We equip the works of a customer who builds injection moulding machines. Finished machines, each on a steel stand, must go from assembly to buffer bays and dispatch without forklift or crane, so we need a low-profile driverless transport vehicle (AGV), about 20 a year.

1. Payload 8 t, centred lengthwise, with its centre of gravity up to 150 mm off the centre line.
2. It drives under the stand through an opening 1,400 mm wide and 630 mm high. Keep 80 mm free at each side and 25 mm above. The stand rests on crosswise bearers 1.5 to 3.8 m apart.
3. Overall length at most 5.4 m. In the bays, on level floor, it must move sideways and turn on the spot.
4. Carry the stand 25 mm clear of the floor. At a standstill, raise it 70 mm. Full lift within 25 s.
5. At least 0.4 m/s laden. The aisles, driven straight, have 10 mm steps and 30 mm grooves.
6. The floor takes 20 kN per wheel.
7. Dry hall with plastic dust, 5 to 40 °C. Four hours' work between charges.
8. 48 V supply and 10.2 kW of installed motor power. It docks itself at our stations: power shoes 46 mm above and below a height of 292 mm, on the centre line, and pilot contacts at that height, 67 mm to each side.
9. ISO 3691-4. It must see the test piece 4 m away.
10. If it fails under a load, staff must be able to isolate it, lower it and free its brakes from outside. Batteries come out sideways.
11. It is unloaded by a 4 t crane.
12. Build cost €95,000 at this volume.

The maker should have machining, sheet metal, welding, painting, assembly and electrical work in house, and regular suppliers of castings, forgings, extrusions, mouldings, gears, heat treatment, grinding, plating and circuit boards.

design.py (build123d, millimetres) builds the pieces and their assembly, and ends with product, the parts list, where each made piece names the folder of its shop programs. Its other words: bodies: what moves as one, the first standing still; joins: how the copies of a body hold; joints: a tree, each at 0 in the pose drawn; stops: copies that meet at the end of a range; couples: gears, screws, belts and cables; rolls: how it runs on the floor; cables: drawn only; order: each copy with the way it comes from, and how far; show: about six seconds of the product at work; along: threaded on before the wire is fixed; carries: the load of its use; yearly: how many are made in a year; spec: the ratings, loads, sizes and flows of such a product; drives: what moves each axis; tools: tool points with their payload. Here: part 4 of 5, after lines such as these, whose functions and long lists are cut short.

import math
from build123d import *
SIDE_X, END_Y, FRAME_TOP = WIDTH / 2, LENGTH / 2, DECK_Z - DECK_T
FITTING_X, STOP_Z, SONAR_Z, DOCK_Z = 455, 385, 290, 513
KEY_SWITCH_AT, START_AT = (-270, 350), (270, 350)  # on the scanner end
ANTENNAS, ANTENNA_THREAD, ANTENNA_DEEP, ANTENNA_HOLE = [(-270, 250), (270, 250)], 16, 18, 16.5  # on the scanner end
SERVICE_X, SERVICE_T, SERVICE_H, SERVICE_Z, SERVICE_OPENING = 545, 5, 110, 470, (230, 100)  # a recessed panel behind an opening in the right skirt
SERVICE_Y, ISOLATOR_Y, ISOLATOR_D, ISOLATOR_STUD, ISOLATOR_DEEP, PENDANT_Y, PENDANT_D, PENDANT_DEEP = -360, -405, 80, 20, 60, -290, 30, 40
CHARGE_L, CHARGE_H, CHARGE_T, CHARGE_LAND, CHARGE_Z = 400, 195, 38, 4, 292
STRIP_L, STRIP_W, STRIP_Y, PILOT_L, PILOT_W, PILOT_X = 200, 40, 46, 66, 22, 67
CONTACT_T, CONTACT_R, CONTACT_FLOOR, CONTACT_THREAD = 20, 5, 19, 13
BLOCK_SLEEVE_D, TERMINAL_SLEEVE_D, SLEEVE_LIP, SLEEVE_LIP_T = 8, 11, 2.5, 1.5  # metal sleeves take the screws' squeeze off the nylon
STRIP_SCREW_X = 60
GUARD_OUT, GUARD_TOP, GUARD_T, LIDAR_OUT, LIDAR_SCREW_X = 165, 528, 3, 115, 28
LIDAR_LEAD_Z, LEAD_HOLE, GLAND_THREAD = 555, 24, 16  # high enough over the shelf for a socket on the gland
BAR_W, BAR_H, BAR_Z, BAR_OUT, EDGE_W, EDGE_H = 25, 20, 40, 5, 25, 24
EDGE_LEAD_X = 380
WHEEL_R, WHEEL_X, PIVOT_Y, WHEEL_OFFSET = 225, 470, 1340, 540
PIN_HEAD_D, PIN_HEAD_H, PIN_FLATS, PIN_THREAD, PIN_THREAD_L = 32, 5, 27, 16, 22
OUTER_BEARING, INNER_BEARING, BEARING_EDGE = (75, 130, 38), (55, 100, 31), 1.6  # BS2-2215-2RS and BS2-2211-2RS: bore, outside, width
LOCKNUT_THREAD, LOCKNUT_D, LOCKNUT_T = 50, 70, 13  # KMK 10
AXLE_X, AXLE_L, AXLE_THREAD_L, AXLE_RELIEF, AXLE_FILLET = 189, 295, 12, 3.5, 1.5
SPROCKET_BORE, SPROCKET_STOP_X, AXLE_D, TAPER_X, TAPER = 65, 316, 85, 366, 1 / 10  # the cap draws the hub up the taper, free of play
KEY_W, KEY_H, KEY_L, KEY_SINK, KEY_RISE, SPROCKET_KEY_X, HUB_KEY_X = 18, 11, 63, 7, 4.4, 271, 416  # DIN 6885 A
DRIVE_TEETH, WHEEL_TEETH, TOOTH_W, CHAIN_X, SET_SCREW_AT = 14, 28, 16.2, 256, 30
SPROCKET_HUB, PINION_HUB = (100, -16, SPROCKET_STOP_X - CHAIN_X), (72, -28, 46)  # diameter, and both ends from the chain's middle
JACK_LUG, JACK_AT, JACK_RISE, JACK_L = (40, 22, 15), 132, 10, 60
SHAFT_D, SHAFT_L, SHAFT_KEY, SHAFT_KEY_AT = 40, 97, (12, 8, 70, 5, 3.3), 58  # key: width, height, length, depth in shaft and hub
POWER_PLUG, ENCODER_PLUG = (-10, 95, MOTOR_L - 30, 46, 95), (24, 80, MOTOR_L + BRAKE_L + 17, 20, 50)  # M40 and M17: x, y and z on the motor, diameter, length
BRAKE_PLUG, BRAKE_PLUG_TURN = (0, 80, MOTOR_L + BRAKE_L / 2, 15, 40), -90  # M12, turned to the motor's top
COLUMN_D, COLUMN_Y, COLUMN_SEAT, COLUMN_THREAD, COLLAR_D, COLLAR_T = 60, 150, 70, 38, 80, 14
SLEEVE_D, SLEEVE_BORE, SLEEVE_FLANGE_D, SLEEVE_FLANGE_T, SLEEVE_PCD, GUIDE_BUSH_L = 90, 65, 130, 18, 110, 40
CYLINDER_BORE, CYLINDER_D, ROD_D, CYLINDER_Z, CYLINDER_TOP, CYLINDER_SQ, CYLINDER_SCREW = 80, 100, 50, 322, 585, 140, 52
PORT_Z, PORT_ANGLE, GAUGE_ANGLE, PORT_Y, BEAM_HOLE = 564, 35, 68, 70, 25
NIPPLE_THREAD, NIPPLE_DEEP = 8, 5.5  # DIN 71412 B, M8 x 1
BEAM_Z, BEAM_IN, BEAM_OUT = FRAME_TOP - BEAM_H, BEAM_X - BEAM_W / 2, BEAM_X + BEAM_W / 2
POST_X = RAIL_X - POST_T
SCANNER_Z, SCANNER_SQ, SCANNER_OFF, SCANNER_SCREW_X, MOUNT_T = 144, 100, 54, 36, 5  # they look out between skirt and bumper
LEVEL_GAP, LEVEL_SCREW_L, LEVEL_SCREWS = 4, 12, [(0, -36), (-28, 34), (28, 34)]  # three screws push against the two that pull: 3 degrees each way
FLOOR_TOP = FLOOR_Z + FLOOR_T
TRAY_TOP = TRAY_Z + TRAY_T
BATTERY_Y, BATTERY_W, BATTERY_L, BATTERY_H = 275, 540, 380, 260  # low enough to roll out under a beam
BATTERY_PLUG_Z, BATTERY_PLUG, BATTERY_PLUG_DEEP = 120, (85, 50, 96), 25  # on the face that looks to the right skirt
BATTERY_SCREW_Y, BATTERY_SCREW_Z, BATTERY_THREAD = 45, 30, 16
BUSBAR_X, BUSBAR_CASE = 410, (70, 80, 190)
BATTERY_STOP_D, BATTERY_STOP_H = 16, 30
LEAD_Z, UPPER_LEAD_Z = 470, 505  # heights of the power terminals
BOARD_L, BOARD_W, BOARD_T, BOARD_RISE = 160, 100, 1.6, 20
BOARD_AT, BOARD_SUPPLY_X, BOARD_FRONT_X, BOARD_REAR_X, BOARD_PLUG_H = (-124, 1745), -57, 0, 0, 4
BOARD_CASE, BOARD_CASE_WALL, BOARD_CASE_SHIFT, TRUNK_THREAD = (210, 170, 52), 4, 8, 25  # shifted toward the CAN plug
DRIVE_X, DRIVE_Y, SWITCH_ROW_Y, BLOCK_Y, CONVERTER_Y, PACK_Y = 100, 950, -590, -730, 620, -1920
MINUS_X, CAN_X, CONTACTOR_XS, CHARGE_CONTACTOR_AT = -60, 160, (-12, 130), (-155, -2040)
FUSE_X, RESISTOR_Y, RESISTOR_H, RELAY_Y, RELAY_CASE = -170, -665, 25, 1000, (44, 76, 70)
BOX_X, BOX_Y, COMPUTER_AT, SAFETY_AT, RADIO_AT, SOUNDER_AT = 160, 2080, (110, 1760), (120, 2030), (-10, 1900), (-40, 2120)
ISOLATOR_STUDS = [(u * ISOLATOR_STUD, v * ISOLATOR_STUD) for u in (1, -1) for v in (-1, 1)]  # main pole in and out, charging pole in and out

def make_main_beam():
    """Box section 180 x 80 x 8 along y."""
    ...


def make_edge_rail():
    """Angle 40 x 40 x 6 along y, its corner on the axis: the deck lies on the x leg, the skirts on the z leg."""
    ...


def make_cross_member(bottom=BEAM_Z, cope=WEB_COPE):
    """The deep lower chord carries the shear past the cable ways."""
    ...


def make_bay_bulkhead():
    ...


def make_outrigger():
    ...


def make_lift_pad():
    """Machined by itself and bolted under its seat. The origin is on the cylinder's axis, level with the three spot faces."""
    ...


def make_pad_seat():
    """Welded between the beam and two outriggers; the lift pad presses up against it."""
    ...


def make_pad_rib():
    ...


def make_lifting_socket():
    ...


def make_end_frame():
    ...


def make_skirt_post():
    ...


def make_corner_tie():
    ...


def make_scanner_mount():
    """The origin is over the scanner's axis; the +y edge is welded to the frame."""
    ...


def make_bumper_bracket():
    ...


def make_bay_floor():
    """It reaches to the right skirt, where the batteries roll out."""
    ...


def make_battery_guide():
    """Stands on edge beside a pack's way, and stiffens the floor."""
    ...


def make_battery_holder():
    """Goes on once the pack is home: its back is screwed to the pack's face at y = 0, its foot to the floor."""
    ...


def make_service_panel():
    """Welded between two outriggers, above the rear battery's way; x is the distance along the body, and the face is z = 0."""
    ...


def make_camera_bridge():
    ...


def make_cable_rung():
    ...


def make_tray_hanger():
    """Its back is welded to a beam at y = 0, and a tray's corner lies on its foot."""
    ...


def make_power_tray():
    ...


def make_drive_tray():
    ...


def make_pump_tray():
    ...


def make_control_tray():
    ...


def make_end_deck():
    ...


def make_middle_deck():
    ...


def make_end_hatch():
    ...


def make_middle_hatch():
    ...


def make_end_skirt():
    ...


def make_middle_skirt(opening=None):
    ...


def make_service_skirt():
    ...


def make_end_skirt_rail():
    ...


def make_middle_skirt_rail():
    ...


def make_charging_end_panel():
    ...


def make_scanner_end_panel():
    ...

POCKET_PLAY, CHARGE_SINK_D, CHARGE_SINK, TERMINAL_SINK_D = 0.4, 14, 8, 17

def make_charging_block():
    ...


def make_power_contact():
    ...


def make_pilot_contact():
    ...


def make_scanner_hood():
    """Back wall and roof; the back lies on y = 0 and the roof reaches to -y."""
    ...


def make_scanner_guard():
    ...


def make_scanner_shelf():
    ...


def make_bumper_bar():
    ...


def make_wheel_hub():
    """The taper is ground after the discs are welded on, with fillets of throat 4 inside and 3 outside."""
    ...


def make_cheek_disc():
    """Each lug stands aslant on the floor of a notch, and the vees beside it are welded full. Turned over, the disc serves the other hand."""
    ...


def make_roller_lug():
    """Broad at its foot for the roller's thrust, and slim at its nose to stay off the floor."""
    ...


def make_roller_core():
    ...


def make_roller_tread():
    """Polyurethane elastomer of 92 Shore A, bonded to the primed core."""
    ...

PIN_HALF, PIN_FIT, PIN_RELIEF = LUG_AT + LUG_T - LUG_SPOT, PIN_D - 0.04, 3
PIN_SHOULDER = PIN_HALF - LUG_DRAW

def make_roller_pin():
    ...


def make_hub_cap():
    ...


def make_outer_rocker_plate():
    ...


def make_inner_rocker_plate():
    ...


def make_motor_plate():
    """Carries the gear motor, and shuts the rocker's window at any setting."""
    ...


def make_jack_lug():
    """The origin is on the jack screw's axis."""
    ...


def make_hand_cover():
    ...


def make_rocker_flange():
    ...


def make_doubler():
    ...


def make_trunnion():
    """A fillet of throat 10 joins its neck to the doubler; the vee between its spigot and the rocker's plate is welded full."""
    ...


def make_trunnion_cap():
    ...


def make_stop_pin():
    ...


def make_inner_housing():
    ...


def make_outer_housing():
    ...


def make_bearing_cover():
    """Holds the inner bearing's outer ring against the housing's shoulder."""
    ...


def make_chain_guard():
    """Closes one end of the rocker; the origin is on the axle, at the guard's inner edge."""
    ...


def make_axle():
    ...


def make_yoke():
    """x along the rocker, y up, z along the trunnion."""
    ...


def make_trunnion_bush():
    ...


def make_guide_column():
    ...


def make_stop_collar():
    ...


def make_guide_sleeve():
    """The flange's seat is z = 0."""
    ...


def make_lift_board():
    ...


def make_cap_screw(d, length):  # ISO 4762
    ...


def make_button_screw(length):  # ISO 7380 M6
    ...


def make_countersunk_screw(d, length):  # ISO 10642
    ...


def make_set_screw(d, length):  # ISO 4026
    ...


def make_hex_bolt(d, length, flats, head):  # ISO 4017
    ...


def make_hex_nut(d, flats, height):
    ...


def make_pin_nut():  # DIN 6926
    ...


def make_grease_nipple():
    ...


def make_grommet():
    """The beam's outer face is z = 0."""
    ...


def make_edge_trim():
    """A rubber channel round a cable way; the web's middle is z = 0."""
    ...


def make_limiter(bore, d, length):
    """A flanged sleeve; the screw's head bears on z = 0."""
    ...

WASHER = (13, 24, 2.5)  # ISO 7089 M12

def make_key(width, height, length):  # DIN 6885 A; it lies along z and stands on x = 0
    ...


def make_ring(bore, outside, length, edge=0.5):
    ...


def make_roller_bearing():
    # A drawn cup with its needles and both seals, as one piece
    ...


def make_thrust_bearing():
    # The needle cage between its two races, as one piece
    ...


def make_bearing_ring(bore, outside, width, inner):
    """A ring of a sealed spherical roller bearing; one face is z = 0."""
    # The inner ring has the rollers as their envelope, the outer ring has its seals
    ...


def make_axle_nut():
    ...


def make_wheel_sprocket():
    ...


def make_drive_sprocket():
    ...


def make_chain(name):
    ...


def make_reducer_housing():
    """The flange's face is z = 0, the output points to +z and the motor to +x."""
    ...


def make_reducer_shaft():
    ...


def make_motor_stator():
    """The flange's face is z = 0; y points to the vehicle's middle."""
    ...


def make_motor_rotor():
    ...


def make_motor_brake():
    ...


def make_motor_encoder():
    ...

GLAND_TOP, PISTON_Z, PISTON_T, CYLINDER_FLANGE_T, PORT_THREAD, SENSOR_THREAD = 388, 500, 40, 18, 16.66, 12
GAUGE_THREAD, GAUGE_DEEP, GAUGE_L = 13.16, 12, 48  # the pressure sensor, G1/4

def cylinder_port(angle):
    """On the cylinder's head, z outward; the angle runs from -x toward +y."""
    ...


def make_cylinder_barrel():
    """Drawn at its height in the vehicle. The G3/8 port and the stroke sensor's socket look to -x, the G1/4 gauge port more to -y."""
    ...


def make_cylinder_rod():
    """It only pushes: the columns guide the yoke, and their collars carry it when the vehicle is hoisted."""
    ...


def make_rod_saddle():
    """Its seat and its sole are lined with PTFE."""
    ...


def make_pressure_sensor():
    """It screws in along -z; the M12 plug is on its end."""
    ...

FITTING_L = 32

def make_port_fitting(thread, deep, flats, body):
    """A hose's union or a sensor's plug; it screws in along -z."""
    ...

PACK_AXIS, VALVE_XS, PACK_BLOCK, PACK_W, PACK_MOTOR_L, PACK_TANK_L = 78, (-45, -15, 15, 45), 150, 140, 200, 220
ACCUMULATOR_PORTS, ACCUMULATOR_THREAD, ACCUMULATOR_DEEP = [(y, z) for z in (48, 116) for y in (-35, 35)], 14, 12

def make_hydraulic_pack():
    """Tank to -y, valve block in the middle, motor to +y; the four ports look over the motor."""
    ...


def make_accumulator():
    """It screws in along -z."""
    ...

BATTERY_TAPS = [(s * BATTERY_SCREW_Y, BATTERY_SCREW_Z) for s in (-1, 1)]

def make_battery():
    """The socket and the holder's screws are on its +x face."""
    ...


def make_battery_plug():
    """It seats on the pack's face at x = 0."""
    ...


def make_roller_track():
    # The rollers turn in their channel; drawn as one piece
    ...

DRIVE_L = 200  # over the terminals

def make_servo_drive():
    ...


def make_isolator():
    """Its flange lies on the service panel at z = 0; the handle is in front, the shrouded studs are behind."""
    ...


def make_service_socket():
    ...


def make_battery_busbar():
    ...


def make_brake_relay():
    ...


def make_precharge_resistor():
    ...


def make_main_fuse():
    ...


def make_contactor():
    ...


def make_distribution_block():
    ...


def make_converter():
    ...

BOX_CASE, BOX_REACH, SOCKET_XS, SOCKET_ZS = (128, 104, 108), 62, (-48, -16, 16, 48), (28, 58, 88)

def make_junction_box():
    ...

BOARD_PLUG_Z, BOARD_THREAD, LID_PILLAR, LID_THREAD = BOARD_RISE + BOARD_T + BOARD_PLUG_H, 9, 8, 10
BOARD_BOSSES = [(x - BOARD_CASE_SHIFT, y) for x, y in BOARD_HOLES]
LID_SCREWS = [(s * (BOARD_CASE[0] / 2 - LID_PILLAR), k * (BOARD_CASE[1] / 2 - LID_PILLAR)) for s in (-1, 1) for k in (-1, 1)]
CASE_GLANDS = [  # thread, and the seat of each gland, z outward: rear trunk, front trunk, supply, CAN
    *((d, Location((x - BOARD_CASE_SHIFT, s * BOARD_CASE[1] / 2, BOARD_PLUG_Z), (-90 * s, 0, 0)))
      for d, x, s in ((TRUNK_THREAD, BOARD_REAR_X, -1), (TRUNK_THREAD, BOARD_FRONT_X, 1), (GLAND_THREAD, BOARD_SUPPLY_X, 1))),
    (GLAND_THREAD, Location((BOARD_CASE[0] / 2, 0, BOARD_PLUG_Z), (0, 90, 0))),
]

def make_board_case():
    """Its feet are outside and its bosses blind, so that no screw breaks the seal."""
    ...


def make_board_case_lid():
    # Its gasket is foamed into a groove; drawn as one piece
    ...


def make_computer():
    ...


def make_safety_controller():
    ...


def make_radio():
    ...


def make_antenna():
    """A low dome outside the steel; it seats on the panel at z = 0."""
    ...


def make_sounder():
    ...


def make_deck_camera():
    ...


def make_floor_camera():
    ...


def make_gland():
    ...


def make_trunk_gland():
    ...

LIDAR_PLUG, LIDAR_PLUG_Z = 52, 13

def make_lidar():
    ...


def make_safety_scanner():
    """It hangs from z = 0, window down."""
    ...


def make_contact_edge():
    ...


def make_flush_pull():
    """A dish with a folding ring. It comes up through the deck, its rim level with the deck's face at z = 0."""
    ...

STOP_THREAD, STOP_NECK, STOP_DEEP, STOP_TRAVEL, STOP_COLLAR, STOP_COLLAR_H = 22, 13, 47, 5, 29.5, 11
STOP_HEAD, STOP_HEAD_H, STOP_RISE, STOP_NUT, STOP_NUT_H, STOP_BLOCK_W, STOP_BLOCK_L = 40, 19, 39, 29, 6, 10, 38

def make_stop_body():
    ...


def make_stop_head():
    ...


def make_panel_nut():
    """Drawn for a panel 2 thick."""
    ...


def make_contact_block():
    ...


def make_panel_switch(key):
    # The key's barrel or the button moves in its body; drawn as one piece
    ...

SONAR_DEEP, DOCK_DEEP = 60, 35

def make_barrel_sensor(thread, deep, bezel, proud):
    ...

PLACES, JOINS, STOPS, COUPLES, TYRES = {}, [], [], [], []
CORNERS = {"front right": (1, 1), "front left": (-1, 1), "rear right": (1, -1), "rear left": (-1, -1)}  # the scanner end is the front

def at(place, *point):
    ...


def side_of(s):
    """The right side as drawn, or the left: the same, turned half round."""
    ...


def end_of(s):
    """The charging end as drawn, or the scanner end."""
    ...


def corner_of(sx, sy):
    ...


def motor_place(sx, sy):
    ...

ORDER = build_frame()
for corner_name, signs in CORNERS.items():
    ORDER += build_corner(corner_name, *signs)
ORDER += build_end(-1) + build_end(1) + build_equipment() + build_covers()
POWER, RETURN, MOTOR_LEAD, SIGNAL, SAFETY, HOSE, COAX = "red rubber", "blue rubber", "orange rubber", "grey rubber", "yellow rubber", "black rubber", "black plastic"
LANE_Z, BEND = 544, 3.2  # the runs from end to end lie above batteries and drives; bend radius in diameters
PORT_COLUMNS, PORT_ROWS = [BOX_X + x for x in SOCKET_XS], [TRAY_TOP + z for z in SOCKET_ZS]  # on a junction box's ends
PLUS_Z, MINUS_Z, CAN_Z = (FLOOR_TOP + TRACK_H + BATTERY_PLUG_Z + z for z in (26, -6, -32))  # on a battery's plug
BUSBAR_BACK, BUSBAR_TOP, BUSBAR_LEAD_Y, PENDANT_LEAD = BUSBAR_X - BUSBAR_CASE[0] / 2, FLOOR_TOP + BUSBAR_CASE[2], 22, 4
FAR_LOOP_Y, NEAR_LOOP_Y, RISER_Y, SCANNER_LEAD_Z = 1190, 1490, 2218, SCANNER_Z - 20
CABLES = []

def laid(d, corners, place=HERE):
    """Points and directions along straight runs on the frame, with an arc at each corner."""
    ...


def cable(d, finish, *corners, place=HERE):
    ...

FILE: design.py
def wire_supply():
    row, low, high = SWITCH_ROW_Y, LEAD_Z, UPPER_LEAD_Z
    first, second = CONTACTOR_XS
    for s in (-1, 1):  # the packs in parallel; a pulled plug swings aside into the gap between them
        for d, finish, z in ((16, POWER, PLUS_Z), (16, RETURN, MINUS_Z), (6, SIGNAL, CAN_Z)):
            cable(d, finish, (BATTERY_W / 2 + BATTERY_PLUG[0], s * BATTERY_Y, z), (BUSBAR_X, s * BATTERY_Y, z), (BUSBAR_X, s * BUSBAR_CASE[1] / 2, z))
    main_in, main_out, charge_in, charge_out = ((ISOLATOR_Y + u, SERVICE_Z + v) for u, v in ISOLATOR_STUDS)
    studs = SERVICE_X - ISOLATOR_DEEP
    to_fuse = lambda stud, x: [(studs, *stud), (BEAM_IN - 20, *stud), (x, stud[0], low), (x, row + 20, low)]
    cable(16, POWER, (BUSBAR_X, -BUSBAR_LEAD_Y, BUSBAR_TOP), (BUSBAR_X, -BUSBAR_LEAD_Y, main_in[1]), (BUSBAR_X, *main_in), (studs, *main_in))
    cable(16, POWER, *to_fuse(main_out, FUSE_X - 20))
    for start, end in ((FUSE_X + 45, first - 30), (first + 30, second - 30)):  # fuse and both contactors in series
        cable(16, POWER, (start, row, low), (end, row, low))
    for x in (second - 27.5, second + 27.5):  # the precharge resistor bridges the second contactor
        cable(4, POWER, (x, row - 10, low), (x, RESISTOR_Y, low), (x, RESISTOR_Y, TRAY_TOP + RESISTOR_H))
    cable(16, POWER, (second + 30, row, low), (215, row, low), (215, BLOCK_Y, low), (82, BLOCK_Y, low))
    cable(16, RETURN, (BUSBAR_BACK, -BUSBAR_LEAD_Y, MINUS_Z), (MINUS_X, -BUSBAR_LEAD_Y, MINUS_Z), (MINUS_X, -BUSBAR_LEAD_Y, high), (MINUS_X, BLOCK_Y + 47, high))

    # two-core feeds from the distribution block to the drives and the pump
    inlet = DRIVE_Y - DRIVE_L / 2
    for s in (-1, 1):
        cable(18, POWER, (s * 68, BLOCK_Y - 47, low), (s * 68, -inlet, low))
    cable(18, POWER, (-82, BLOCK_Y + 8, high), (-168, BLOCK_Y + 8, LANE_Z), (-168, 640, LANE_Z), (-100, 790, low), (-100, inlet, low))
    cable(18, POWER, (-82, BLOCK_Y + 33, high), (-143, BLOCK_Y + 33, LANE_Z), (-143, 560, LANE_Z), (68, 690, 520), (68, 790, low), (68, inlet, low))
    cable(16, POWER, (-68, BLOCK_Y - 47, 510), (-68, -980, 510), (-68, -1090, LANE_Z), (-68, -1590, LANE_Z), (-78, -1690, high), (-78, PACK_Y + 200, high))

    # from the charging strips: plus through the third contactor and the isolator's second pole to its fuse
    back, (x, y) = 8 - END_Y, CHARGE_CONTACTOR_AT
    cable(12, POWER, (-STRIP_SCREW_X, back, CHARGE_Z + STRIP_Y), (-STRIP_SCREW_X, -2245, CHARGE_Z + STRIP_Y), (-85, -2245, low), (-85, y, low), (x + 30, y, low))
    cable(12, POWER, (x - 30, y, low), (-224, y, low), (-224, -1900, low), (-195, -1750, low), (-195, -950, low), (-195, -815, charge_in[1]), (195, -815, charge_in[1]), (195, *charge_in), (studs, *charge_in))
    cable(12, POWER, *to_fuse(charge_out, FUSE_X + 20))
    cable(12, RETURN, (-STRIP_SCREW_X, back, CHARGE_Z - STRIP_Y), (-STRIP_SCREW_X, -2245, CHARGE_Z - STRIP_Y), (-200, -2245, high), (-200, BLOCK_Y - 30, high), (-82, BLOCK_Y - 30, high))

    # the fused tap to the converter and its return, and its 24 V to the front junction box
    cable(8, POWER, (-195, row, TRAY_TOP + 56), (-195, row, LANE_Z), (-195, 520, LANE_Z), (-195, 600, low), (-100, 600, low))
    cable(8, RETURN, (-38, BLOCK_Y + 47, high), (-38, -560, high), (-38, -460, 530), (-110, -330, LANE_Z), (-110, 400, LANE_Z), (-80, 510, low), (-80, CONVERTER_Y - 57.5, low))
    x = -PORT_COLUMNS[3]
    cable(10, POWER, (-100, 640, low), (-195, 640, low), (-195, 1400, low), (x, 1600, 497), (x, 1880, 497), (x, 1970, PORT_ROWS[0]), (x, BOX_Y - BOX_REACH, PORT_ROWS[0]))


def wire_corner(name, sx, sy):
    """Power, encoder and brake: each hangs in a loop of seven diameters' radius or more, which takes the lift's stroke and the rocker's swing. Two go to the drive opposite, the third to the brake relay."""
    outlet, high = DRIVE_Y + DRIVE_L / 2, UPPER_LEAD_Z
    to_relay = lambda s: [(s * 40, 1090, LEAD_Z), (s * 12, 1055, LEAD_Z), (s * 12, RELAY_Y + RELAY_CASE[1] / 2, LEAD_Z)]
    if sx * sy > 0:
        loop_y, runs = FAR_LOOP_Y, (*([(x, FAR_LOOP_Y, LEAD_Z), (x, outlet, LEAD_Z)] for x in (-138, -60)), [(40, FAR_LOOP_Y, LEAD_Z), *to_relay(1)])
    else:
        loop_y, runs = NEAR_LOOP_Y, ([(30, NEAR_LOOP_Y, high), (30, 1558, high), (162, 1558, high), (162, 1470, high), (162, 1390, LEAD_Z), (162, 1220, LEAD_Z), (138, 1130, LEAD_Z), (138, outlet, LEAD_Z)],
                                     [(12, NEAR_LOOP_Y, LEAD_Z), (12, 1520, LEAD_Z), (66, 1520, LEAD_Z), (66, outlet, LEAD_Z)],
                                     [(-82, NEAR_LOOP_Y, LEAD_Z), (-82, 1520, LEAD_Z), (-40, 1520, LEAD_Z), *to_relay(-1)])
    for (d, finish, turn), (u, v, w, _, length), run in zip(((20, MOTOR_LEAD, 0), (8, SIGNAL, 0), (5, MOTOR_LEAD, BRAKE_PLUG_TURN)), (POWER_PLUG, ENCODER_PLUG, BRAKE_PLUG), runs):
        x, y, z = at(motor_place(sx, sy) * Rot(0, 0, turn), u, v, w - length)
        loop = [[f"{name} rocker", [x, k, z], [0, sx, 0]] for k in (y, sy * loop_y)]
        CABLES.append({"d": d, "finish": finish, "through": loop + laid(d, run, side_of(sy))})


def wire_brakes():
    """Each drive's brake output goes to its relay; the service socket feeds both relays."""
    for s in (-1, 1):
        for k in (-1, 1):
            cable(5, MOTOR_LEAD, (k * (DRIVE_X - 58), s * RELAY_Y, LEAD_Z), (k * RELAY_CASE[0] / 2, s * RELAY_Y, LEAD_Z))
    inlet, z, lane = RELAY_Y - RELAY_CASE[1] / 2, SERVICE_Z - PENDANT_LEAD, LANE_Z + 8
    to_relay = lambda x, s: [(x, s * 900, 488), (x, s * inlet, 488)]
    cable(6, MOTOR_LEAD, (SERVICE_X - PENDANT_DEEP, PENDANT_Y, z), (45, PENDANT_Y, z), (45, PENDANT_Y, LANE_Z), (45, -800, LANE_Z), *to_relay(10, -1))
    cable(6, MOTOR_LEAD, *to_relay(-10, -1)[::-1], (-45, -800, lane), (-45, 800, lane), *to_relay(-10, 1))


def from_cylinder(sx, sy, side):
    """The corners from a cylinder's port (side 1) or sensor (side -1) to its hole in the beam."""
    slant = math.radians(PORT_ANGLE)
    return [at(corner_of(sx, sy), WHEEL_X - r * math.cos(slant), side * r * math.sin(slant), PORT_Z) for r in (CYLINDER_D / 2 + FITTING_L, PORT_Y / math.sin(slant))]


def from_gauge(sx, sy, under):
    """The corners from a cylinder's pressure sensor to the stroke sensor's hole in the beam, under that lead."""
    gauge = corner_of(sx, sy) * Pos(WHEEL_X, 0, 0) * cylinder_port(-GAUGE_ANGLE)
    return [at(gauge, 0, 0, GAUGE_L), at(gauge, 0, 0, GAUGE_L + 18), at(corner_of(sx, sy), BEAM_OUT + 20, -PORT_Y, PORT_Z - under)]


def lay_hoses():
    outlet = PACK_Y + PACK_BLOCK / 2 + 15
    for x, (sx, sy, lane) in zip(VALVE_XS, ((-1, -1, 130), (-1, 1, 90), (1, 1, 90), (1, -1, 130))):
        port, hole = from_cylinder(sx, sy, 1)
        cable(13, HOSE, port, hole, (sx * lane, hole[1], PORT_Z), (sx * lane, outlet + 200, PORT_Z), (x, outlet + 40, PORT_Z), (x, outlet, PORT_Z))


def wire_end(s):
    """Everything at one end goes to that end's junction box."""
    place, (low, middle, high) = end_of(s), PORT_ROWS
    outer, inner, terminals = -BOX_Y - BOX_REACH, -BOX_Y + BOX_REACH, STOP_DEEP - 8 - END_Y

    def to_box(d, finish, column, row, *corners):
        x, (_, y, z) = PORT_COLUMNS[column], corners[-1]
        cable(d, finish, *corners, (x, y, z), (x, y, row), (x, outer, row), place=place)

    for k, stop, sonar in ((1, 2, 3), (-1, 1, 0)):
        x = k * FITTING_X
        to_box(6, SAFETY, stop, high, (x + 5, terminals, STOP_Z - STOP_BLOCK_L / 2), (x + 5, terminals, 318))
        to_box(6, SIGNAL, sonar, low, (x, SONAR_DEEP - END_Y, SONAR_Z), (x, -RISER_Y, SONAR_Z))
    to_box(7, SAFETY, 1, low, (SCANNER_SQ / 2, -RISER_Y, SCANNER_LEAD_Z))
    bar = BAR_Z + BAR_H / 2
    to_box(5, SAFETY, 2, low, (EDGE_LEAD_X, -END_Y - BAR_OUT - BAR_W, bar), (EDGE_LEAD_X, -2280, bar), (EDGE_LEAD_X, -RISER_Y, 110))
    if s > 0:
        for column, (x, z) in ((0, KEY_SWITCH_AT), (3, START_AT)):
            to_box(6, SIGNAL, column, high, (x + 5, terminals, z + STOP_BLOCK_L / 2), (x + 5, terminals, 395))
    else:
        to_box(5, SIGNAL, 0, middle, (PILOT_X, 8 - END_Y, CHARGE_Z), (PILOT_X, -2238, CHARGE_Z))
        to_box(5, SIGNAL, 1, middle, (-PILOT_X, 8 - END_Y, CHARGE_Z), (-PILOT_X, -2238, CHARGE_Z), (-20, -2238, 268))
        cable(5, SIGNAL, (0, DOCK_DEEP - END_Y, DOCK_Z), (0, -2240, DOCK_Z), (PORT_COLUMNS[0], -2240, high), (PORT_COLUMNS[0], outer, high))
        for column, y, x in ((0, PACK_Y - 25, 136), (1, PACK_Y + 25, 150)):  # the valve coils
            for z, row in ((TRAY_TOP + 65, middle), (TRAY_TOP + 115, high)):
                cable(4.5, SIGNAL, (118, y, z), (x, y, z), (x, -1968, z), (PORT_COLUMNS[column], inner + 14, row), (PORT_COLUMNS[column], inner, row))
        cable(5, SIGNAL, (PACK_W / 2, PACK_Y - 55, low), (PORT_COLUMNS[0], PACK_Y - 55, low), (PORT_COLUMNS[0], inner, low))  # the pump's relay
        z = SERVICE_Z + PENDANT_LEAD  # the pendant's lead to the valves
        cable(8, SIGNAL, (SERVICE_X - PENDANT_DEEP, PENDANT_Y, z), (195, PENDANT_Y, z), (195, -340, UPPER_LEAD_Z), (190, -1600, UPPER_LEAD_Z), (184, -1700, UPPER_LEAD_Z),
              (PORT_COLUMNS[1], -1820, low), (PORT_COLUMNS[1], inner, low))

    # the stroke sensors, and under each lead that of the same cylinder's pressure sensor
    for under, row, near, far in ((0, high, from_cylinder(1, -1, -1), from_cylinder(-1, -1, -1)), (5.5, middle, from_gauge(1, -1, 5.5), from_gauge(-1, -1, 5.5))):
        z, over = PORT_Z - under, 582 - under
        descent = lambda x, column: [(x, -1880, z), (PORT_COLUMNS[column], inner + 40, row), (PORT_COLUMNS[column], inner, row)]
        cable(5, SIGNAL, *near, (200, near[-1][1], z), *descent(200, 3), place=place)
        cable(5, SIGNAL, *far, (-225, far[-1][1], z), (-180, far[-1][1], over), (185, -1320, over), (185, -1450, over), (185, -1540, z), *descent(185, 2), place=place)

def wire_control():
    low, middle, _ = PORT_ROWS
    inlet, outlet, box, plug_z = DRIVE_Y - DRIVE_L / 2, DRIVE_Y + DRIVE_L / 2, BOX_Y - BOX_REACH, TRAY_TOP + BOARD_PLUG_Z
    safety, computer_back, computer_front = SAFETY_AT[1] - 53, COMPUTER_AT[1] - 73, COMPUTER_AT[1] + 73
    board_x, board_y = BOARD_AT
    to_safety = lambda lane, x: [(lane, 1860, LANE_Z), (x, safety - 35, UPPER_LEAD_Z), (x, safety, UPPER_LEAD_Z)]
    to_computer = lambda lane: [(lane, 1600, LANE_Z), (lane, computer_back - 25, LEAD_Z), (lane, computer_back, LEAD_Z)]

    # the rear junction box's two trunks, and the coils of the three contactors
    cable(12, SAFETY, (PORT_COLUMNS[3], -box, low), (PORT_COLUMNS[3], -1880, low), (200, -1680, LANE_Z), *to_safety(200, 170))
    cable(14, SIGNAL, (PORT_COLUMNS[2], -box, low), (PORT_COLUMNS[2], -1860, low), (156, -1680, LANE_Z), (156, 1130, LANE_Z), (156, 1250, 512), (156, PIVOT_Y, 512),
          (board_x + BOARD_REAR_X, PIVOT_Y, 512), (board_x + BOARD_REAR_X, 1520, plug_z), (board_x + BOARD_REAR_X, board_y - BOARD_W / 2, plug_z))
    for x, lane, y, port in zip(CONTACTOR_XS, (173, 185), (-535, -570), (140, 153)):
        cable(6, SAFETY, (x, SWITCH_ROW_Y, TRAY_TOP + 68), (x, SWITCH_ROW_Y, 527), (lane, y, 527), (lane, -400, LANE_Z), *to_safety(lane, port))
    x, y = CHARGE_CONTACTOR_AT
    cable(6, SAFETY, (x, y, TRAY_TOP + 68), (x, y, LANE_Z), (-207, y, LANE_Z), (-207, 1640, LANE_Z), (72, 1780, LANE_Z), *to_safety(72, 72))

    # the side scanners
    start, low_z = POST_X - SCANNER_OFF - SCANNER_SQ / 2, SCANNER_LEAD_Z
    for lane, z, corners in ((86, low_z, [(-start, 0, low_z), (-300, 0, low_z), (-200, 65, low_z)]), (96, 350, [(start, 0, low_z), (start - 25, 0, low_z), (start - 25, 0, 350), (300, 65, 350)])):
        cable(7, SAFETY, *corners, (lane, 65, z), (lane, 65, LANE_Z), *to_safety(lane, lane))

    # CAN, torque-off and 24 V, from drive to drive; the batteries' CAN
    cable(8, SAFETY, (135, safety, LEAD_Z), (135, 1925, LEAD_Z), (135, 1860, 520), (135, 1660, 520), (135, 1590, LEAD_Z), (DRIVE_X, 1480, LEAD_Z), (DRIVE_X, outlet, LEAD_Z))
    cable(8, SAFETY, (138, inlet, LEAD_Z), (138, 800, LEAD_Z), (138, 700, LANE_Z), (138, -750, LANE_Z), (138, -820, LEAD_Z), (138, -inlet, LEAD_Z))
    for s in (-1, 1):
        cable(8, SAFETY, (DRIVE_X - 58, s * DRIVE_Y, LEAD_Z), (58 - DRIVE_X, s * DRIVE_Y, LEAD_Z))
    cable(6, SIGNAL, (BUSBAR_BACK, BUSBAR_LEAD_Y, CAN_Z), (CAN_X, BUSBAR_LEAD_Y, CAN_Z), (CAN_X, BUSBAR_LEAD_Y, UPPER_LEAD_Z), (CAN_X, 560, UPPER_LEAD_Z), (115, 780, LEAD_Z), (115, inlet, LEAD_Z))

    # cameras, lidar and radio, fed over Ethernet
    cable(6, SIGNAL, (38, 0, LANE_Z), (108, 0, LANE_Z), *to_computer(108))
    cable(6, SIGNAL, (0, 20, FLOOR_TOP + 70), (0, 20, 260), (120, 65, 420), (120, 65, LANE_Z), *to_computer(120))
    plug_y, z = END_Y + LIDAR_OUT - LIDAR_PLUG, GUARD_TOP + LIDAR_PLUG_Z
    cable(6, SIGNAL, (0, plug_y, z), (0, plug_y - 8, z), (0, plug_y - 25, LIDAR_LEAD_Z), (0, 2250, LIDAR_LEAD_Z), (47, 2150, 460), (47, computer_front, 460))
    cable(6, SIGNAL, (RADIO_AT[0] + 45, RADIO_AT[1], 474), (70, RADIO_AT[1], 474), (70, computer_front, 474))
    for (x, z), lane in zip(ANTENNAS, (14, 26)):
        cable(5, COAX, (x, END_Y - ANTENNA_DEEP, z), (x, 2240, z), (lane, 2240, z), (lane, 2240, 466), (lane, RADIO_AT[1] + 42, 466))

    # on the control tray
    cable(10, SIGNAL, (100, safety, LEAD_Z), (100, computer_front, LEAD_Z))
    side = BOX_CASE[0] / 2 - BOX_X
    cable(14, SAFETY, (side, 2050, middle), (SAFETY_AT[0] - 60, 2050, middle))
    cable(5, SIGNAL, (side, SOUNDER_AT[1], LEAD_Z), (SOUNDER_AT[0] - 26, SOUNDER_AT[1], LEAD_Z))
    to_board = lambda x: [(board_x + x, 1885, plug_z), (board_x + x, board_y + BOARD_W / 2, plug_z)]
    cable(12, SIGNAL, (-PORT_COLUMNS[0], box, low), (-PORT_COLUMNS[0], 1960, low), *to_board(BOARD_FRONT_X))
    cable(8, POWER, (-PORT_COLUMNS[2], box, low), (-PORT_COLUMNS[2], 1960, low), *to_board(BOARD_SUPPLY_X))
    cable(6, SIGNAL, (board_x + BOARD_L / 2, board_y, plug_z), (COMPUTER_AT[0] - 80, board_y, plug_z))


wire_supply()
lay_hoses()
wire_control()
wire_brakes()
for corner_name, signs in CORNERS.items():
    wire_corner(corner_name, *signs)
for which_end in (-1, 1):
    wire_end(which_end)


# ================================================================ the product
RED, FRAME_RED, GREY, ZINC = "#b01e2e paint", "#7c1822 paint", "dark grey paint", "zinc steel"
S355, S235 = "structural steel S355", "mild steel S235"
GEAR_MOTOR = "servo gear motor 48 V 2 kW, 3000 rpm, 6.4 N m, 10 N m spring brake 24 V on its own plug, SIL 2 sin/cos encoder, M40 power plug, right-angle planetary reducer 50:1, frame 142"
CYLINDER = "flanged single-acting hydraulic cylinder 80/50 x 124, 160 bar, with ball-ended rod and captive PTFE-lined saddle, breather, hose-burst valve, gauge port and two-channel SIL 2 stroke sensor"
PACK = ("hydraulic power pack 48 V 2.2 kW, 8 l/min, 85 bar relief, 4 l tank, with starter relay, flow divider with 100 bar section reliefs, "
        "and on each of four ports a check valve, a 24 V lowering valve with manual override and a 2 l/min pressure-compensated flow regulator")
BATTERY = "LiFePO4 battery pack 51.2 V 200 Ah with BMS, fuse, contactor and thermistors, and a keyed, latching, touch-safe 320 A plug with interlock and CAN contacts"
SEALED_BOX = "die-cast aluminium enclosure 210 x 170 x 56, IP66, with feet, board bosses, gasketed lid and tapped gland holes"
WHEEL_BEARING, LOCATING_BEARING = "sealed spherical roller bearing BS2-2215-2RS, 75 x 130 x 38", "sealed spherical roller bearing BS2-2211-2RS, 55 x 100 x 31"
ANTENNA = "low-profile WLAN antenna 2.4 and 5 GHz, M16 stud, with coaxial lead"
STOP_BUTTON = "emergency stop button 22 mm, 40 mm head, twist release, 2 NC"
KEY_SWITCH, START_BUTTON = "key-operated on/off switch 22 mm, 2 NO", "start push button 22 mm, green, 2 NO"
SONAR, DOCK_SENSOR = "ultrasonic distance sensor M30, 24 V, 5 m", "infrared docking sensor M18, 24 V"
PAYLOAD = 8000


def copies(piece, part):
    return [place * part for place in PLACES[piece]]


def thread(male, d, pitch, start, end):
    return {"male": male, "d": d, "pitch": pitch, "from": list(start), "to": list(end)}


def made(folder, material, finish, **more):
    return {"folder": folder, "material": material, "finish": finish, **more}


def bought(name, material, finish, grams, *threads):
    return {"bought": name, "material": material, "finish": finish, "grams": grams, **({"threads": list(threads)} if threads else {})}


def socket_thread(seat, d, pitch, deep):
    return thread(False, d, pitch, at(seat, 0, 0, 0), at(seat, 0, 0, -deep))


BUTTON_THREAD = thread(True, STOP_THREAD, 1.5, (0, 0, -STOP_NECK), (0, 0, -0.5))
BUTTON_NUT_THREAD = thread(False, STOP_THREAD, 1.5, (0, 0, -2 - STOP_NUT_H), (0, 0, -2))

if __name__ == "__main__":
    assembly = Compound(children=[
        *copies("Main beam", make_main_beam()),  # Main beam
        *copies("Cross member", make_cross_member()),  # Cross member
        *copies("Bay bulkhead", make_bay_bulkhead()),  # Bay bulkhead
        *copies("Outrigger", make_outrigger()),  # Outrigger
        *copies("Pad seat", make_pad_seat()),  # Pad seat
        *copies("Lift pad", make_lift_pad()),  # Lift pad
        *copies("Pad rib", make_pad_rib()),  # Pad rib
        *copies("Lifting socket", make_lifting_socket()),  # Lifting socket
        *copies("Edge rail", make_edge_rail()),  # Edge rail
        *copies("End frame", make_end_frame()),  # End frame
        *copies("Skirt post", make_skirt_post()),  # Skirt post
        *copies("Corner tie", make_corner_tie()),  # Corner tie
        *copies("Scanner mount", make_scanner_mount()),  # Scanner mount
        *copies("Cable rung", make_cable_rung()),  # Cable rung
        *copies("Tray hanger", make_tray_hanger()),  # Tray hanger
        *copies("Bumper bracket", make_bumper_bracket()),  # Bumper bracket
        *copies("Bay floor", make_bay_floor()),  # Bay floor
        *copies("Battery guide", make_battery_guide()),  # Battery guide
        *copies("Battery holder", make_battery_holder()),  # Battery holder
        *copies("Service panel", make_service_panel()),  # Service panel
        *copies("Camera bridge", make_camera_bridge()),  # Camera bridge
        *copies("End deck", make_end_deck()),  # End deck
        *copies("Middle deck", make_middle_deck()),  # Middle deck
        *copies("End hatch", make_end_hatch()),  # End hatch
        *copies("Middle hatch", make_middle_hatch()),  # Middle hatch
        *copies("End skirt", make_end_skirt()),  # End skirt
        *copies("Middle skirt", make_middle_skirt()),  # Middle skirt
        *copies("Service skirt", make_service_skirt()),  # Service skirt
        *copies("End skirt rail", make_end_skirt_rail()),  # End skirt rail
        *copies("Middle skirt rail", make_middle_skirt_rail()),  # Middle skirt rail
        *copies("Charging end panel", make_charging_end_panel()),  # Charging end panel
        *copies("Scanner end panel", make_scanner_end_panel()),  # Scanner end panel
        *copies("Scanner hood", make_scanner_hood()),  # Scanner hood
        *copies("Scanner guard", make_scanner_guard()),  # Scanner guard
        *copies("Scanner shelf", make_scanner_shelf()),  # Scanner shelf
        *copies("Power tray", make_power_tray()),  # Power tray
        *copies("Drive tray", make_drive_tray()),  # Drive tray
        *copies("Pump tray", make_pump_tray()),  # Pump tray
        *copies("Control tray", make_control_tray()),  # Control tray
        *copies("Charging block", make_charging_block()),  # Charging block
        *copies("Power contact", make_power_contact()),  # Power contact
        *copies("Pilot contact", make_pilot_contact()),  # Pilot contact
        *copies("Bumper bar", make_bumper_bar()),  # Bumper bar
        *copies("Wheel hub", make_wheel_hub()),  # Wheel hub
        *copies("Cheek disc", make_cheek_disc()),  # Cheek disc
        *copies("Roller lug", make_roller_lug()),  # Roller lug
        *copies("Roller core", make_roller_core()),  # Roller core
        *copies("Roller tread", make_roller_tread()),  # Roller tread
        *copies("Roller pin", make_roller_pin()),  # Roller pin
        *copies("Hub cap", make_hub_cap()),  # Hub cap
        *copies("Outer rocker plate", make_outer_rocker_plate()),  # Outer rocker plate
        *copies("Inner rocker plate", make_inner_rocker_plate()),  # Inner rocker plate
        *copies("Rocker flange", make_rocker_flange()),  # Rocker flange
        *copies("Doubler", make_doubler()),  # Doubler
        *copies("Trunnion", make_trunnion()),  # Trunnion
        *copies("Stop pin", make_stop_pin()),  # Stop pin
        *copies("Inner housing", make_inner_housing()),  # Inner housing
        *copies("Outer housing", make_outer_housing()),  # Outer housing
        *copies("Bearing cover", make_bearing_cover()),  # Bearing cover
        *copies("Motor plate", make_motor_plate()),  # Motor plate
        *copies("Jack lug", make_jack_lug()),  # Jack lug
        *copies("Hand cover", make_hand_cover()),  # Hand cover
        *copies("Chain guard", make_chain_guard()),  # Chain guard
        *copies("Trunnion cap", make_trunnion_cap()),  # Trunnion cap
        *copies("Axle", make_axle()),  # Axle
        *copies("Yoke", make_yoke()),  # Yoke
        *copies("Trunnion bush", make_trunnion_bush()),  # Trunnion bush
        *copies("Guide column", make_guide_column()),  # Guide column
        *copies("Stop collar", make_stop_collar()),  # Stop collar
        *copies("Guide sleeve", make_guide_sleeve()),  # Guide sleeve
        *copies("Lift board", make_lift_board()),  # Lift board
        *copies("Roller bearing", make_roller_bearing()),  # Roller bearing
        *copies("Thrust bearing", make_thrust_bearing()),  # Thrust bearing
        *copies("Outer bearing race", make_bearing_ring(*OUTER_BEARING, False)),  # Outer bearing race
        *copies("Outer bearing rollers", make_bearing_ring(*OUTER_BEARING, True)),  # Outer bearing rollers
        *copies("Inner bearing race", make_bearing_ring(*INNER_BEARING, False)),  # Inner bearing race
        *copies("Inner bearing rollers", make_bearing_ring(*INNER_BEARING, True)),  # Inner bearing rollers
        *copies("Axle nut", make_axle_nut()),  # Axle nut
        *copies("Axle key", make_key(KEY_W, KEY_H, KEY_L)),  # Axle key
        *copies("Shaft key", make_key(*SHAFT_KEY[:3])),  # Shaft key
        *copies("Guide bush", make_ring(COLUMN_D, SLEEVE_BORE, GUIDE_BUSH_L)),  # Guide bush
        *copies("Wheel sprocket", make_wheel_sprocket()),  # Wheel sprocket
        *copies("Drive sprocket", make_drive_sprocket()),  # Drive sprocket
        *copies("Long chain", make_chain("Long chain")),  # Long chain
        *copies("Short chain", make_chain("Short chain")),  # Short chain
        *copies("Reducer housing", make_reducer_housing()),  # Reducer housing
        *copies("Reducer shaft", make_reducer_shaft()),  # Reducer shaft
        *copies("Motor stator", make_motor_stator()),  # Motor stator
        *copies("Motor rotor", make_motor_rotor()),  # Motor rotor
        *copies("Motor brake", make_motor_brake()),  # Motor brake
        *copies("Motor encoder", make_motor_encoder()),  # Motor encoder
        *copies("Cylinder barrel", make_cylinder_barrel()),  # Cylinder barrel
        *copies("Cylinder rod", make_cylinder_rod()),  # Cylinder rod
        *copies("Rod saddle", make_rod_saddle()),  # Rod saddle
        *copies("Hose union", make_port_fitting(PORT_THREAD, 12, 22, 19)),  # Hose union
        *copies("Pressure sensor", make_pressure_sensor()),  # Pressure sensor
        *copies("Sensor plug", make_port_fitting(SENSOR_THREAD, 8, 14, 13)),  # Sensor plug
        *copies("Block sleeve", make_limiter(6.4, BLOCK_SLEEVE_D, CHARGE_T - CHARGE_SINK)),  # Block sleeve
        *copies("Terminal sleeve", make_limiter(8.4, TERMINAL_SLEEVE_D, CONTACT_FLOOR)),  # Terminal sleeve
        *copies("Cable gland", make_gland()),  # Cable gland
        *copies("Trunk gland", make_trunk_gland()),  # Trunk gland
        *copies("Grommet", make_grommet()),  # Grommet
        *copies("Edge trim", make_edge_trim()),  # Edge trim
        *copies("Grease nipple", make_grease_nipple()),  # Grease nipple
        *copies("Hydraulic pack", make_hydraulic_pack()),  # Hydraulic pack
        *copies("Accumulator", make_accumulator()),  # Accumulator
        *copies("Battery", make_battery()),  # Battery
        *copies("Battery plug", make_battery_plug()),  # Battery plug
        *copies("Battery busbar", make_battery_busbar()),  # Battery busbar
        *copies("Roller track", make_roller_track()),  # Roller track
        *copies("Battery spacer", make_ring(8.4, BATTERY_STOP_D, BATTERY_STOP_H)),  # Battery spacer
        *copies("Servo drive", make_servo_drive()),  # Servo drive
        *copies("Brake relay", make_brake_relay()),  # Brake relay
        *copies("Isolator", make_isolator()),  # Isolator
        *copies("Service socket", make_service_socket()),  # Service socket
        *copies("Main fuse", make_main_fuse()),  # Main fuse
        *copies("Contactor", make_contactor()),  # Contactor
        *copies("Precharge resistor", make_precharge_resistor()),  # Precharge resistor
        *copies("Distribution block", make_distribution_block()),  # Distribution block
        *copies("Converter", make_converter()),  # Converter
        *copies("Junction box", make_junction_box()),  # Junction box
        *copies("Board case", make_board_case()),  # Board case
        *copies("Board case lid", make_board_case_lid()),  # Board case lid
        *copies("Computer", make_computer()),  # Computer
        *copies("Safety controller", make_safety_controller()),  # Safety controller
        *copies("Radio", make_radio()),  # Radio
        *copies("Antenna", make_antenna()),  # Antenna
        *copies("Antenna nut", make_hex_nut(ANTENNA_THREAD, 22, 5)),  # Antenna nut
        *copies("Sounder", make_sounder()),  # Sounder
        *copies("Deck camera", make_deck_camera()),  # Deck camera
        *copies("Floor camera", make_floor_camera()),  # Floor camera
        *copies("Navigation lidar", make_lidar()),  # Navigation lidar
        *copies("Safety scanner", make_safety_scanner()),  # Safety scanner
        *copies("Contact edge", make_contact_edge()),  # Contact edge
        *copies("Flush pull", make_flush_pull()),  # Flush pull
        *copies("Stop button body", make_stop_body()),  # Stop button body
        *copies("Stop button head", make_stop_head()),  # Stop button head
        *copies("Stop button nut", make_panel_nut()),  # Stop button nut
        *copies("Stop button contacts", make_contact_block()),  # Stop button contacts
        *copies("Key switch", make_panel_switch(True)),  # Key switch
        *copies("Key switch nut", make_panel_nut()),  # Key switch nut
        *copies("Key switch contacts", make_contact_block()),  # Key switch contacts
        *copies("Start button", make_panel_switch(False)),  # Start button
        *copies("Start button nut", make_panel_nut()),  # Start button nut
        *copies("Start button contacts", make_contact_block()),  # Start button contacts
        *copies("Ultrasonic sensor", make_barrel_sensor(30, SONAR_DEEP, 44, 6)),  # Ultrasonic sensor
        *copies("Ultrasonic sensor nut", make_hex_nut(30, 36, 5)),  # Ultrasonic sensor nut
        *copies("Docking sensor", make_barrel_sensor(18, DOCK_DEEP, 24, 3)),  # Docking sensor
        *copies("Docking sensor nut", make_hex_nut(18, 24, 4)),  # Docking sensor nut
        *copies("Pin nut", make_pin_nut()),  # Pin nut
        *copies("Skirt screw", make_button_screw(10)),  # Skirt screw
        *copies("Bumper screw", make_button_screw(20)),  # Bumper screw
        *copies("Tray screw", make_button_screw(12)),  # Tray screw
        *copies("Deck screw", make_countersunk_screw(6, 12)),  # Deck screw
        *copies("Pull screw", make_countersunk_screw(4, 10)),  # Pull screw
        *copies("Set screw", make_set_screw(10, 12)),  # Set screw
        *copies("Collar bolt", make_hex_bolt(16, 35, 24, 10)),  # Collar bolt
        *copies("Motor bolt", make_hex_bolt(12, 30, 18, 7.5)),  # Motor bolt
        *copies("Motor washer", make_ring(*WASHER, 0)),  # Motor washer
        *copies("Jack screw", make_set_screw(10, JACK_L)),  # Jack screw
        *copies("Housing screw", make_cap_screw(12, 35)),  # Housing screw
        *copies("Seat screw", make_cap_screw(12, 40)),  # Seat screw
        *copies("Hub screw", make_cap_screw(8, 110)),  # Hub screw
        *copies("Reducer screw", make_cap_screw(10, 25)),  # Reducer screw
        *copies("Trunnion screw", make_cap_screw(10, 30)),  # Trunnion screw
        *copies("Pad screw", make_cap_screw(10, 40)),  # Pad screw
        *copies("Column screw", make_cap_screw(16, 70)),  # Column screw
        *copies("Battery screw", make_cap_screw(8, 40)),  # Battery screw
        *copies("Holder screw", make_cap_screw(8, 16)),  # Holder screw
        *copies("Unit screw", make_cap_screw(5, 10)),  # Unit screw
        *copies("Scanner screw", make_cap_screw(5, 16)),  # Scanner screw
        *copies("Levelling screw", make_set_screw(6, LEVEL_SCREW_L)),  # Levelling screw
        *copies("Hood screw", make_cap_screw(5, 16)),  # Hood screw
        *copies("Block screw", make_cap_screw(6, 40)),  # Block screw
        *copies("Terminal screw", make_cap_screw(8, 30)),  # Terminal screw
        *copies("Board screw", make_cap_screw(3, 8)),  # Board screw
        *copies("Lid screw", make_cap_screw(5, 12)),  # Lid screw
    ])

product = {
    "name": "Heavy mecanum transport AGV, 8 t",
    "yearly": 20,
    "pieces": {
        "Main beam": made("main_beam", S355, FRAME_RED),
        "Cross member": made("cross_member", S355, FRAME_RED),
        "Bay bulkhead": made("bay_bulkhead", S355, FRAME_RED),
        "Outrigger": made("outrigger", S355, FRAME_RED),
        "Pad seat": made("pad_seat", S355, FRAME_RED),
        "Lift pad": made("lift_pad", S355, GREY),
        "Pad rib": made("pad_rib", S355, FRAME_RED),
        "Lifting socket": made("lifting_socket", S355, FRAME_RED),
        "Edge rail": made("edge_rail", S235, FRAME_RED),
        "End frame": made("end_frame", S235, FRAME_RED),
        "Skirt post": made("skirt_post", S235, FRAME_RED),
        "Corner tie": made("corner_tie", S235, FRAME_RED),
        "Scanner mount": made("scanner_mount", S235, FRAME_RED),
        "Cable rung": made("cable_rung", S235, FRAME_RED),
        "Tray hanger": made("tray_hanger", S235, FRAME_RED),
        "Bumper bracket": made("bumper_bracket", S235, FRAME_RED),
        "Bay floor": made("bay_floor", S235, FRAME_RED),
        "Battery guide": made("battery_guide", S235, FRAME_RED),
        "Battery holder": made("battery_holder", S235, ZINC),
        "Service panel": made("service_panel", S235, FRAME_RED),
        "Camera bridge": made("camera_bridge", S235, FRAME_RED),
        "End deck": made("end_deck", S235, RED),
        "Middle deck": made("middle_deck", S235, RED),
        "End hatch": made("end_hatch", S235, RED),
        "Middle hatch": made("middle_hatch", S235, RED),
        "End skirt": made("end_skirt", S235, RED),
        "Middle skirt": made("middle_skirt", S235, RED),
        "Service skirt": made("service_skirt", S235, RED),
        "End skirt rail": made("end_skirt_rail", S235, RED),
        "Middle skirt rail": made("middle_skirt_rail", S235, RED),
        "Charging end panel": made("charging_end_panel", S235, RED),
        "Scanner end panel": made("scanner_end_panel", S235, RED),
        "Scanner hood": made("scanner_hood", S235, RED),
        "Scanner guard": made("scanner_guard", S235, RED),
        "Scanner shelf": made("scanner_shelf", S235, RED),
        "Power tray": made("power_tray", S235, ZINC),
        "Drive tray": made("drive_tray", S235, ZINC),
        "Pump tray": made("pump_tray", S235, ZINC),
        "Control tray": made("control_tray", S235, ZINC),
        "Charging block": made("charging_block", "PA6", "#22a03c plastic"),
        "Power contact": made("power_contact", "copper", "tin"),
        "Pilot contact": made("pilot_contact", "copper", "tin"),
        "Bumper bar": made("bumper_bar", "aluminium 6061-T6", "aluminium"),
        "Wheel hub": made("wheel_hub", S355, FRAME_RED),
        "Cheek disc": made("cheek_disc", S355, FRAME_RED),
        "Roller lug": made("roller_lug", S355, FRAME_RED),
        "Roller core": made("roller_core", S355, "steel"),
        "Roller tread": made("roller_tread", "rubber", "#d8cfb0 rubber"),
        "Roller pin": made("roller_pin", "case-hardening steel 16MnCr5", "blackened steel", threads=[thread(True, PIN_THREAD, 1.5, (0, 0, PIN_SHOULDER + PIN_RELIEF), (0, 0, PIN_HALF + PIN_THREAD_L))]),
        "Hub cap": made("hub_cap", S355, "blackened steel"),
        "Outer rocker plate": made("outer_rocker_plate", S355, GREY),
        "Inner rocker plate": made("inner_rocker_plate", S355, GREY),
        "Rocker flange": made("rocker_flange", S355, GREY),
        "Doubler": made("doubler", S355, GREY),
        "Trunnion": made("trunnion", S355, GREY),
        "Stop pin": made("stop_pin", S355, GREY),
        "Inner housing": made("inner_housing", S355, "blackened steel"),
        "Outer housing": made("outer_housing", S355, "blackened steel"),
        "Bearing cover": made("bearing_cover", S235, ZINC),
        "Motor plate": made("motor_plate", S355, ZINC),
        "Jack lug": made("jack_lug", S355, GREY),
        "Hand cover": made("hand_cover", S235, ZINC),
        "Chain guard": made("chain_guard", "steel DC01", GREY),
        "Trunnion cap": made("trunnion_cap", S355, ZINC),
        "Axle": made("axle", "alloy steel 42CrMo4", "steel", threads=[thread(True, LOCKNUT_THREAD, 1.5, (0, 0, 0), (0, 0, AXLE_THREAD_L))]),
        "Yoke": made("yoke", S355, GREY),
        "Trunnion bush": made("trunnion_bush", "phosphor bronze", "bronze"),
        "Guide column": made("guide_column", "hardened shaft steel", "chrome"),
        "Stop collar": made("stop_collar", "alloy steel 42CrMo4", "blackened steel"),
        "Guide sleeve": made("guide_sleeve", S355, "blackened steel"),
        "Lift board": made("lift_board", "FR4", "green plastic"),
        "Roller bearing": bought("drawn cup needle roller bearing HK 2530 2RS, 25 x 32 x 30, sealed both sides and greased", "bearing steel 100Cr6", "steel", 60),
        "Thrust bearing": bought("needle thrust cage AXK 2542 between two hardened washers LS 2542, 25 x 42 x 8, greased", "bearing steel 100Cr6", "steel", 49),
        "Outer bearing race": bought(WHEEL_BEARING, "bearing steel 100Cr6", "ground steel", 780),
        "Outer bearing rollers": bought(WHEEL_BEARING, "bearing steel 100Cr6", "ground steel", 1320),
        "Inner bearing race": bought(LOCATING_BEARING, "bearing steel 100Cr6", "ground steel", 370),
        "Inner bearing rollers": bought(LOCATING_BEARING, "bearing steel 100Cr6", "ground steel", 630),
        "Axle nut": bought("slotted nut with locking insert KMK 10, M50x1.5", "steel", "steel", 180, thread(False, LOCKNUT_THREAD, 1.5, (0, 0, 0), (0, 0, LOCKNUT_T))),
        "Axle key": bought("parallel key DIN6885 A 18 x 11 x 63", "steel C45", "bright steel", 92),
        "Shaft key": bought("parallel key DIN6885 A 12 x 8 x 70", "steel C45", "bright steel", 51),
        "Guide bush": bought("wrapped composite bush 60 x 65 x 40", "mild steel strip with sintered bronze and PTFE lining", "tin-plated steel", 147),
        "Wheel sprocket": bought("sprocket 16B-1, 28 teeth, hardened, long hub, bore 65, keyway 18", "steel C45", "steel", 6600, thread(False, 10, 1.5, (SPROCKET_HUB[0] / 2, 0, SET_SCREW_AT), (SPROCKET_BORE / 2 + KEY_RISE, 0, SET_SCREW_AT))),
        "Drive sprocket": bought("sprocket 16B-1, 14 teeth, hardened, long hub, bore 40, keyway 12", "steel C45", "steel", 2250, thread(False, 10, 1.5, (PINION_HUB[0] / 2, 0, SET_SCREW_AT), (SHAFT_D / 2 + SHAFT_KEY[4], 0, SET_SCREW_AT))),
        "Long chain": bought("roller chain 16B-1, simplex, straight plates, 70 pitches with connecting link", "steel", "grey steel", 4800),
        "Short chain": bought("roller chain 16B-1, simplex, straight plates, 58 pitches with connecting link", "steel", "grey steel", 4000),
        "Reducer housing": bought(GEAR_MOTOR, "steel", "#b8bcc0 paint", 19000),
        "Reducer shaft": bought(GEAR_MOTOR, "steel", "steel", 2600),
        "Motor stator": bought(GEAR_MOTOR, "aluminium", "black paint", 6000),
        "Motor rotor": bought(GEAR_MOTOR, "steel", "steel", 2500),
        "Motor brake": bought(GEAR_MOTOR, "steel", "dark grey paint", 2000),
        "Motor encoder": bought(GEAR_MOTOR, "aluminium", "black paint", 500),
        "Cylinder barrel": bought(CYLINDER, "steel", "black paint", 10500, socket_thread(cylinder_port(PORT_ANGLE), PORT_THREAD, 1.337, 15), socket_thread(cylinder_port(-PORT_ANGLE), SENSOR_THREAD, 1, 11),
                                  socket_thread(cylinder_port(-GAUGE_ANGLE), GAUGE_THREAD, 1.337, GAUGE_DEEP + 2)),
        "Cylinder rod": bought(CYLINDER, "steel, hard chromed", "chrome", 4700),
        "Rod saddle": bought(CYLINDER, "steel with PTFE linings", "blackened steel", 360),
        "Hose union": bought("crimped hose union DN6, G3/8 male with soft seal", "steel", ZINC, 85, thread(True, PORT_THREAD, 1.337, (0, 0, 0), (0, 0, -12))),

        "Pressure sensor": bought("pressure transmitter 0 to 160 bar, 24 V, 0 to 10 V, G1/4, with M12 plug", "stainless steel 304", "stainless steel", 70, thread(True, GAUGE_THREAD, 1.337, (0, 0, 0), (0, 0, -GAUGE_DEEP))),
        "Sensor plug": bought("sensor plug M12, A-coded, 8 poles", "pa6", "black plastic", 8, thread(True, SENSOR_THREAD, 1, (0, 0, 0), (0, 0, -8))),
        "Block sleeve": bought("flanged, knurled compression limiter 6.4 x 8 x 30", "steel", ZINC, 5.2),
        "Terminal sleeve": bought("flanged, knurled compression limiter 8.4 x 11 x 19", "brass", "brass", 7.7),
        "Cable gland": {"bought": "GLAND M16", "finish": "black plastic"},
        "Trunk gland": bought("cable gland M25x1.5, IP68, for cables of 11 to 17", "pa6", "black plastic", 18, thread(True, TRUNK_THREAD, 1.5, (0, 0, 0), (0, 0, -8))),
        "Grommet": bought("split rubber grommet for a 25 mm hole, 25 x 17, 8 mm panel", "rubber NBR", "black rubber", 6),
        "Edge trim": bought("self-gripping edge trim for 12 mm plate, cut to 630", "rubber EPDM", "black rubber", 60),
        "Grease nipple": bought("grease nipple M8x1, DIN 71412 B, 45 degrees", "steel", ZINC, 6.9, thread(True, NIPPLE_THREAD, 1, (0, 0, -NIPPLE_DEEP), (0, 0, 0))),
        "Hydraulic pack": bought(PACK, "aluminium", "#30343a paint", 24000,
                                 *(thread(False, ACCUMULATOR_THREAD, 1.5, (-PACK_W / 2, y, z), (ACCUMULATOR_DEEP + 3 - PACK_W / 2, y, z)) for y, z in ACCUMULATOR_PORTS)),
        "Accumulator": bought("diaphragm accumulator 0.075 l, 250 bar, precharged to 30 bar, M14x1.5", "steel", "black paint", 700, thread(True, ACCUMULATOR_THREAD, 1.5, (0, 0, 0), (0, 0, -ACCUMULATOR_DEEP))),
        "Battery": bought(BATTERY, "steel", "#27408b paint", 88000, *(thread(False, 8, 1.25, (BATTERY_W / 2, y, z), (BATTERY_W / 2 - BATTERY_THREAD, y, z)) for y, z in BATTERY_TAPS)),
        "Battery plug": bought(BATTERY, "pa6", "black plastic", 600),
        "Battery busbar": bought("covered two-pole battery busbar 400 A with CAN tee", "pa6", "grey plastic", 1300),
        "Roller track": bought("mini roller track 30 x 20 x 880, steel rollers at 40 pitch", "steel", ZINC, 1700),
        "Battery spacer": bought("round spacer 8.4 x 16 x 30", "steel", ZINC, 34),
        "Servo drive": bought("servo drive 48 V, 50 A, 120 A peak, CANopen, safe torque off, safe encoder output, brake output, cable clamps", "aluminium", "black anodised aluminium", 1600),
        "Brake relay": bought("enclosed relay module, coil 24 V, four change-over contacts 8 A, with varistors", "pa6", "grey plastic", 180),
        "Isolator": bought("lockable panel-mount two-pole battery isolator switch 60 V 300 A", "pa6", "red plastic", 750),
        "Service socket": bought("panel socket 16 poles 24 V 10 A, with cap, for the service pendant", "pa6", "black plastic", 90),
        "Main fuse": bought("fuse 80 V 300 A in covered holder, with fused taps of 15 A and 125 A", "pa6", "grey plastic", 250),
        "Contactor": bought("DC contactor 300 A, coil 24 V, with auxiliary contact", "pa6", "black plastic", 430),
        "Precharge resistor": bought("aluminium-housed resistor 10 ohm 100 W", "aluminium", "gold anodised aluminium", 110),
        "Distribution block": bought("covered two-pole distribution block 400 A with branch fuses", "pa6", "grey plastic", 1500),
        "Converter": bought("isolated DC/DC converter 48 V to 24 V, 500 W", "aluminium", "aluminium", 1200),
        "Junction box": bought("terminal box 24 V with fused and diode terminals and 24 cable glands M20", "pa6", "light grey plastic", 900),
        "Board case": bought(SEALED_BOX, "aluminium", "light grey paint", 900, *(socket_thread(seat, d, 1.5, BOARD_CASE_WALL) for d, seat in CASE_GLANDS),
                             *(socket_thread(Pos(x, y, BOARD_RISE), 3, 0.5, BOARD_THREAD) for x, y in BOARD_BOSSES), *(socket_thread(Pos(x, y, BOARD_CASE[2]), 5, 0.8, LID_THREAD) for x, y in LID_SCREWS)),
        "Board case lid": bought(SEALED_BOX, "aluminium", "light grey paint", 380),
        "Computer": bought("fanless navigation computer 24 V 40 W with gyroscope, CAN and Ethernet", "aluminium", "dark grey paint", 2200),
        "Safety controller": bought("safety controller 24 V, PL d, two-channel inputs, four-axis safe speed and direction monitor, four safe analogue inputs, contactor and torque-off outputs, 6 A relay", "pa6", "yellow plastic", 600),
        "Radio": bought("industrial WLAN client 24 V 8 W", "aluminium", "#4a6a8a paint", 450),
        "Antenna": bought(ANTENNA, "abs", "black plastic", 60, thread(True, ANTENNA_THREAD, 1.5, (0, 0, 0), (0, 0, -ANTENNA_DEEP))),
        "Antenna nut": bought(ANTENNA, "brass", "nickel", 8, thread(False, ANTENNA_THREAD, 1.5, (0, 0, 0), (0, 0, 5))),
        "Sounder": bought("warning sounder 24 V 3 W", "abs", "black plastic", 120),
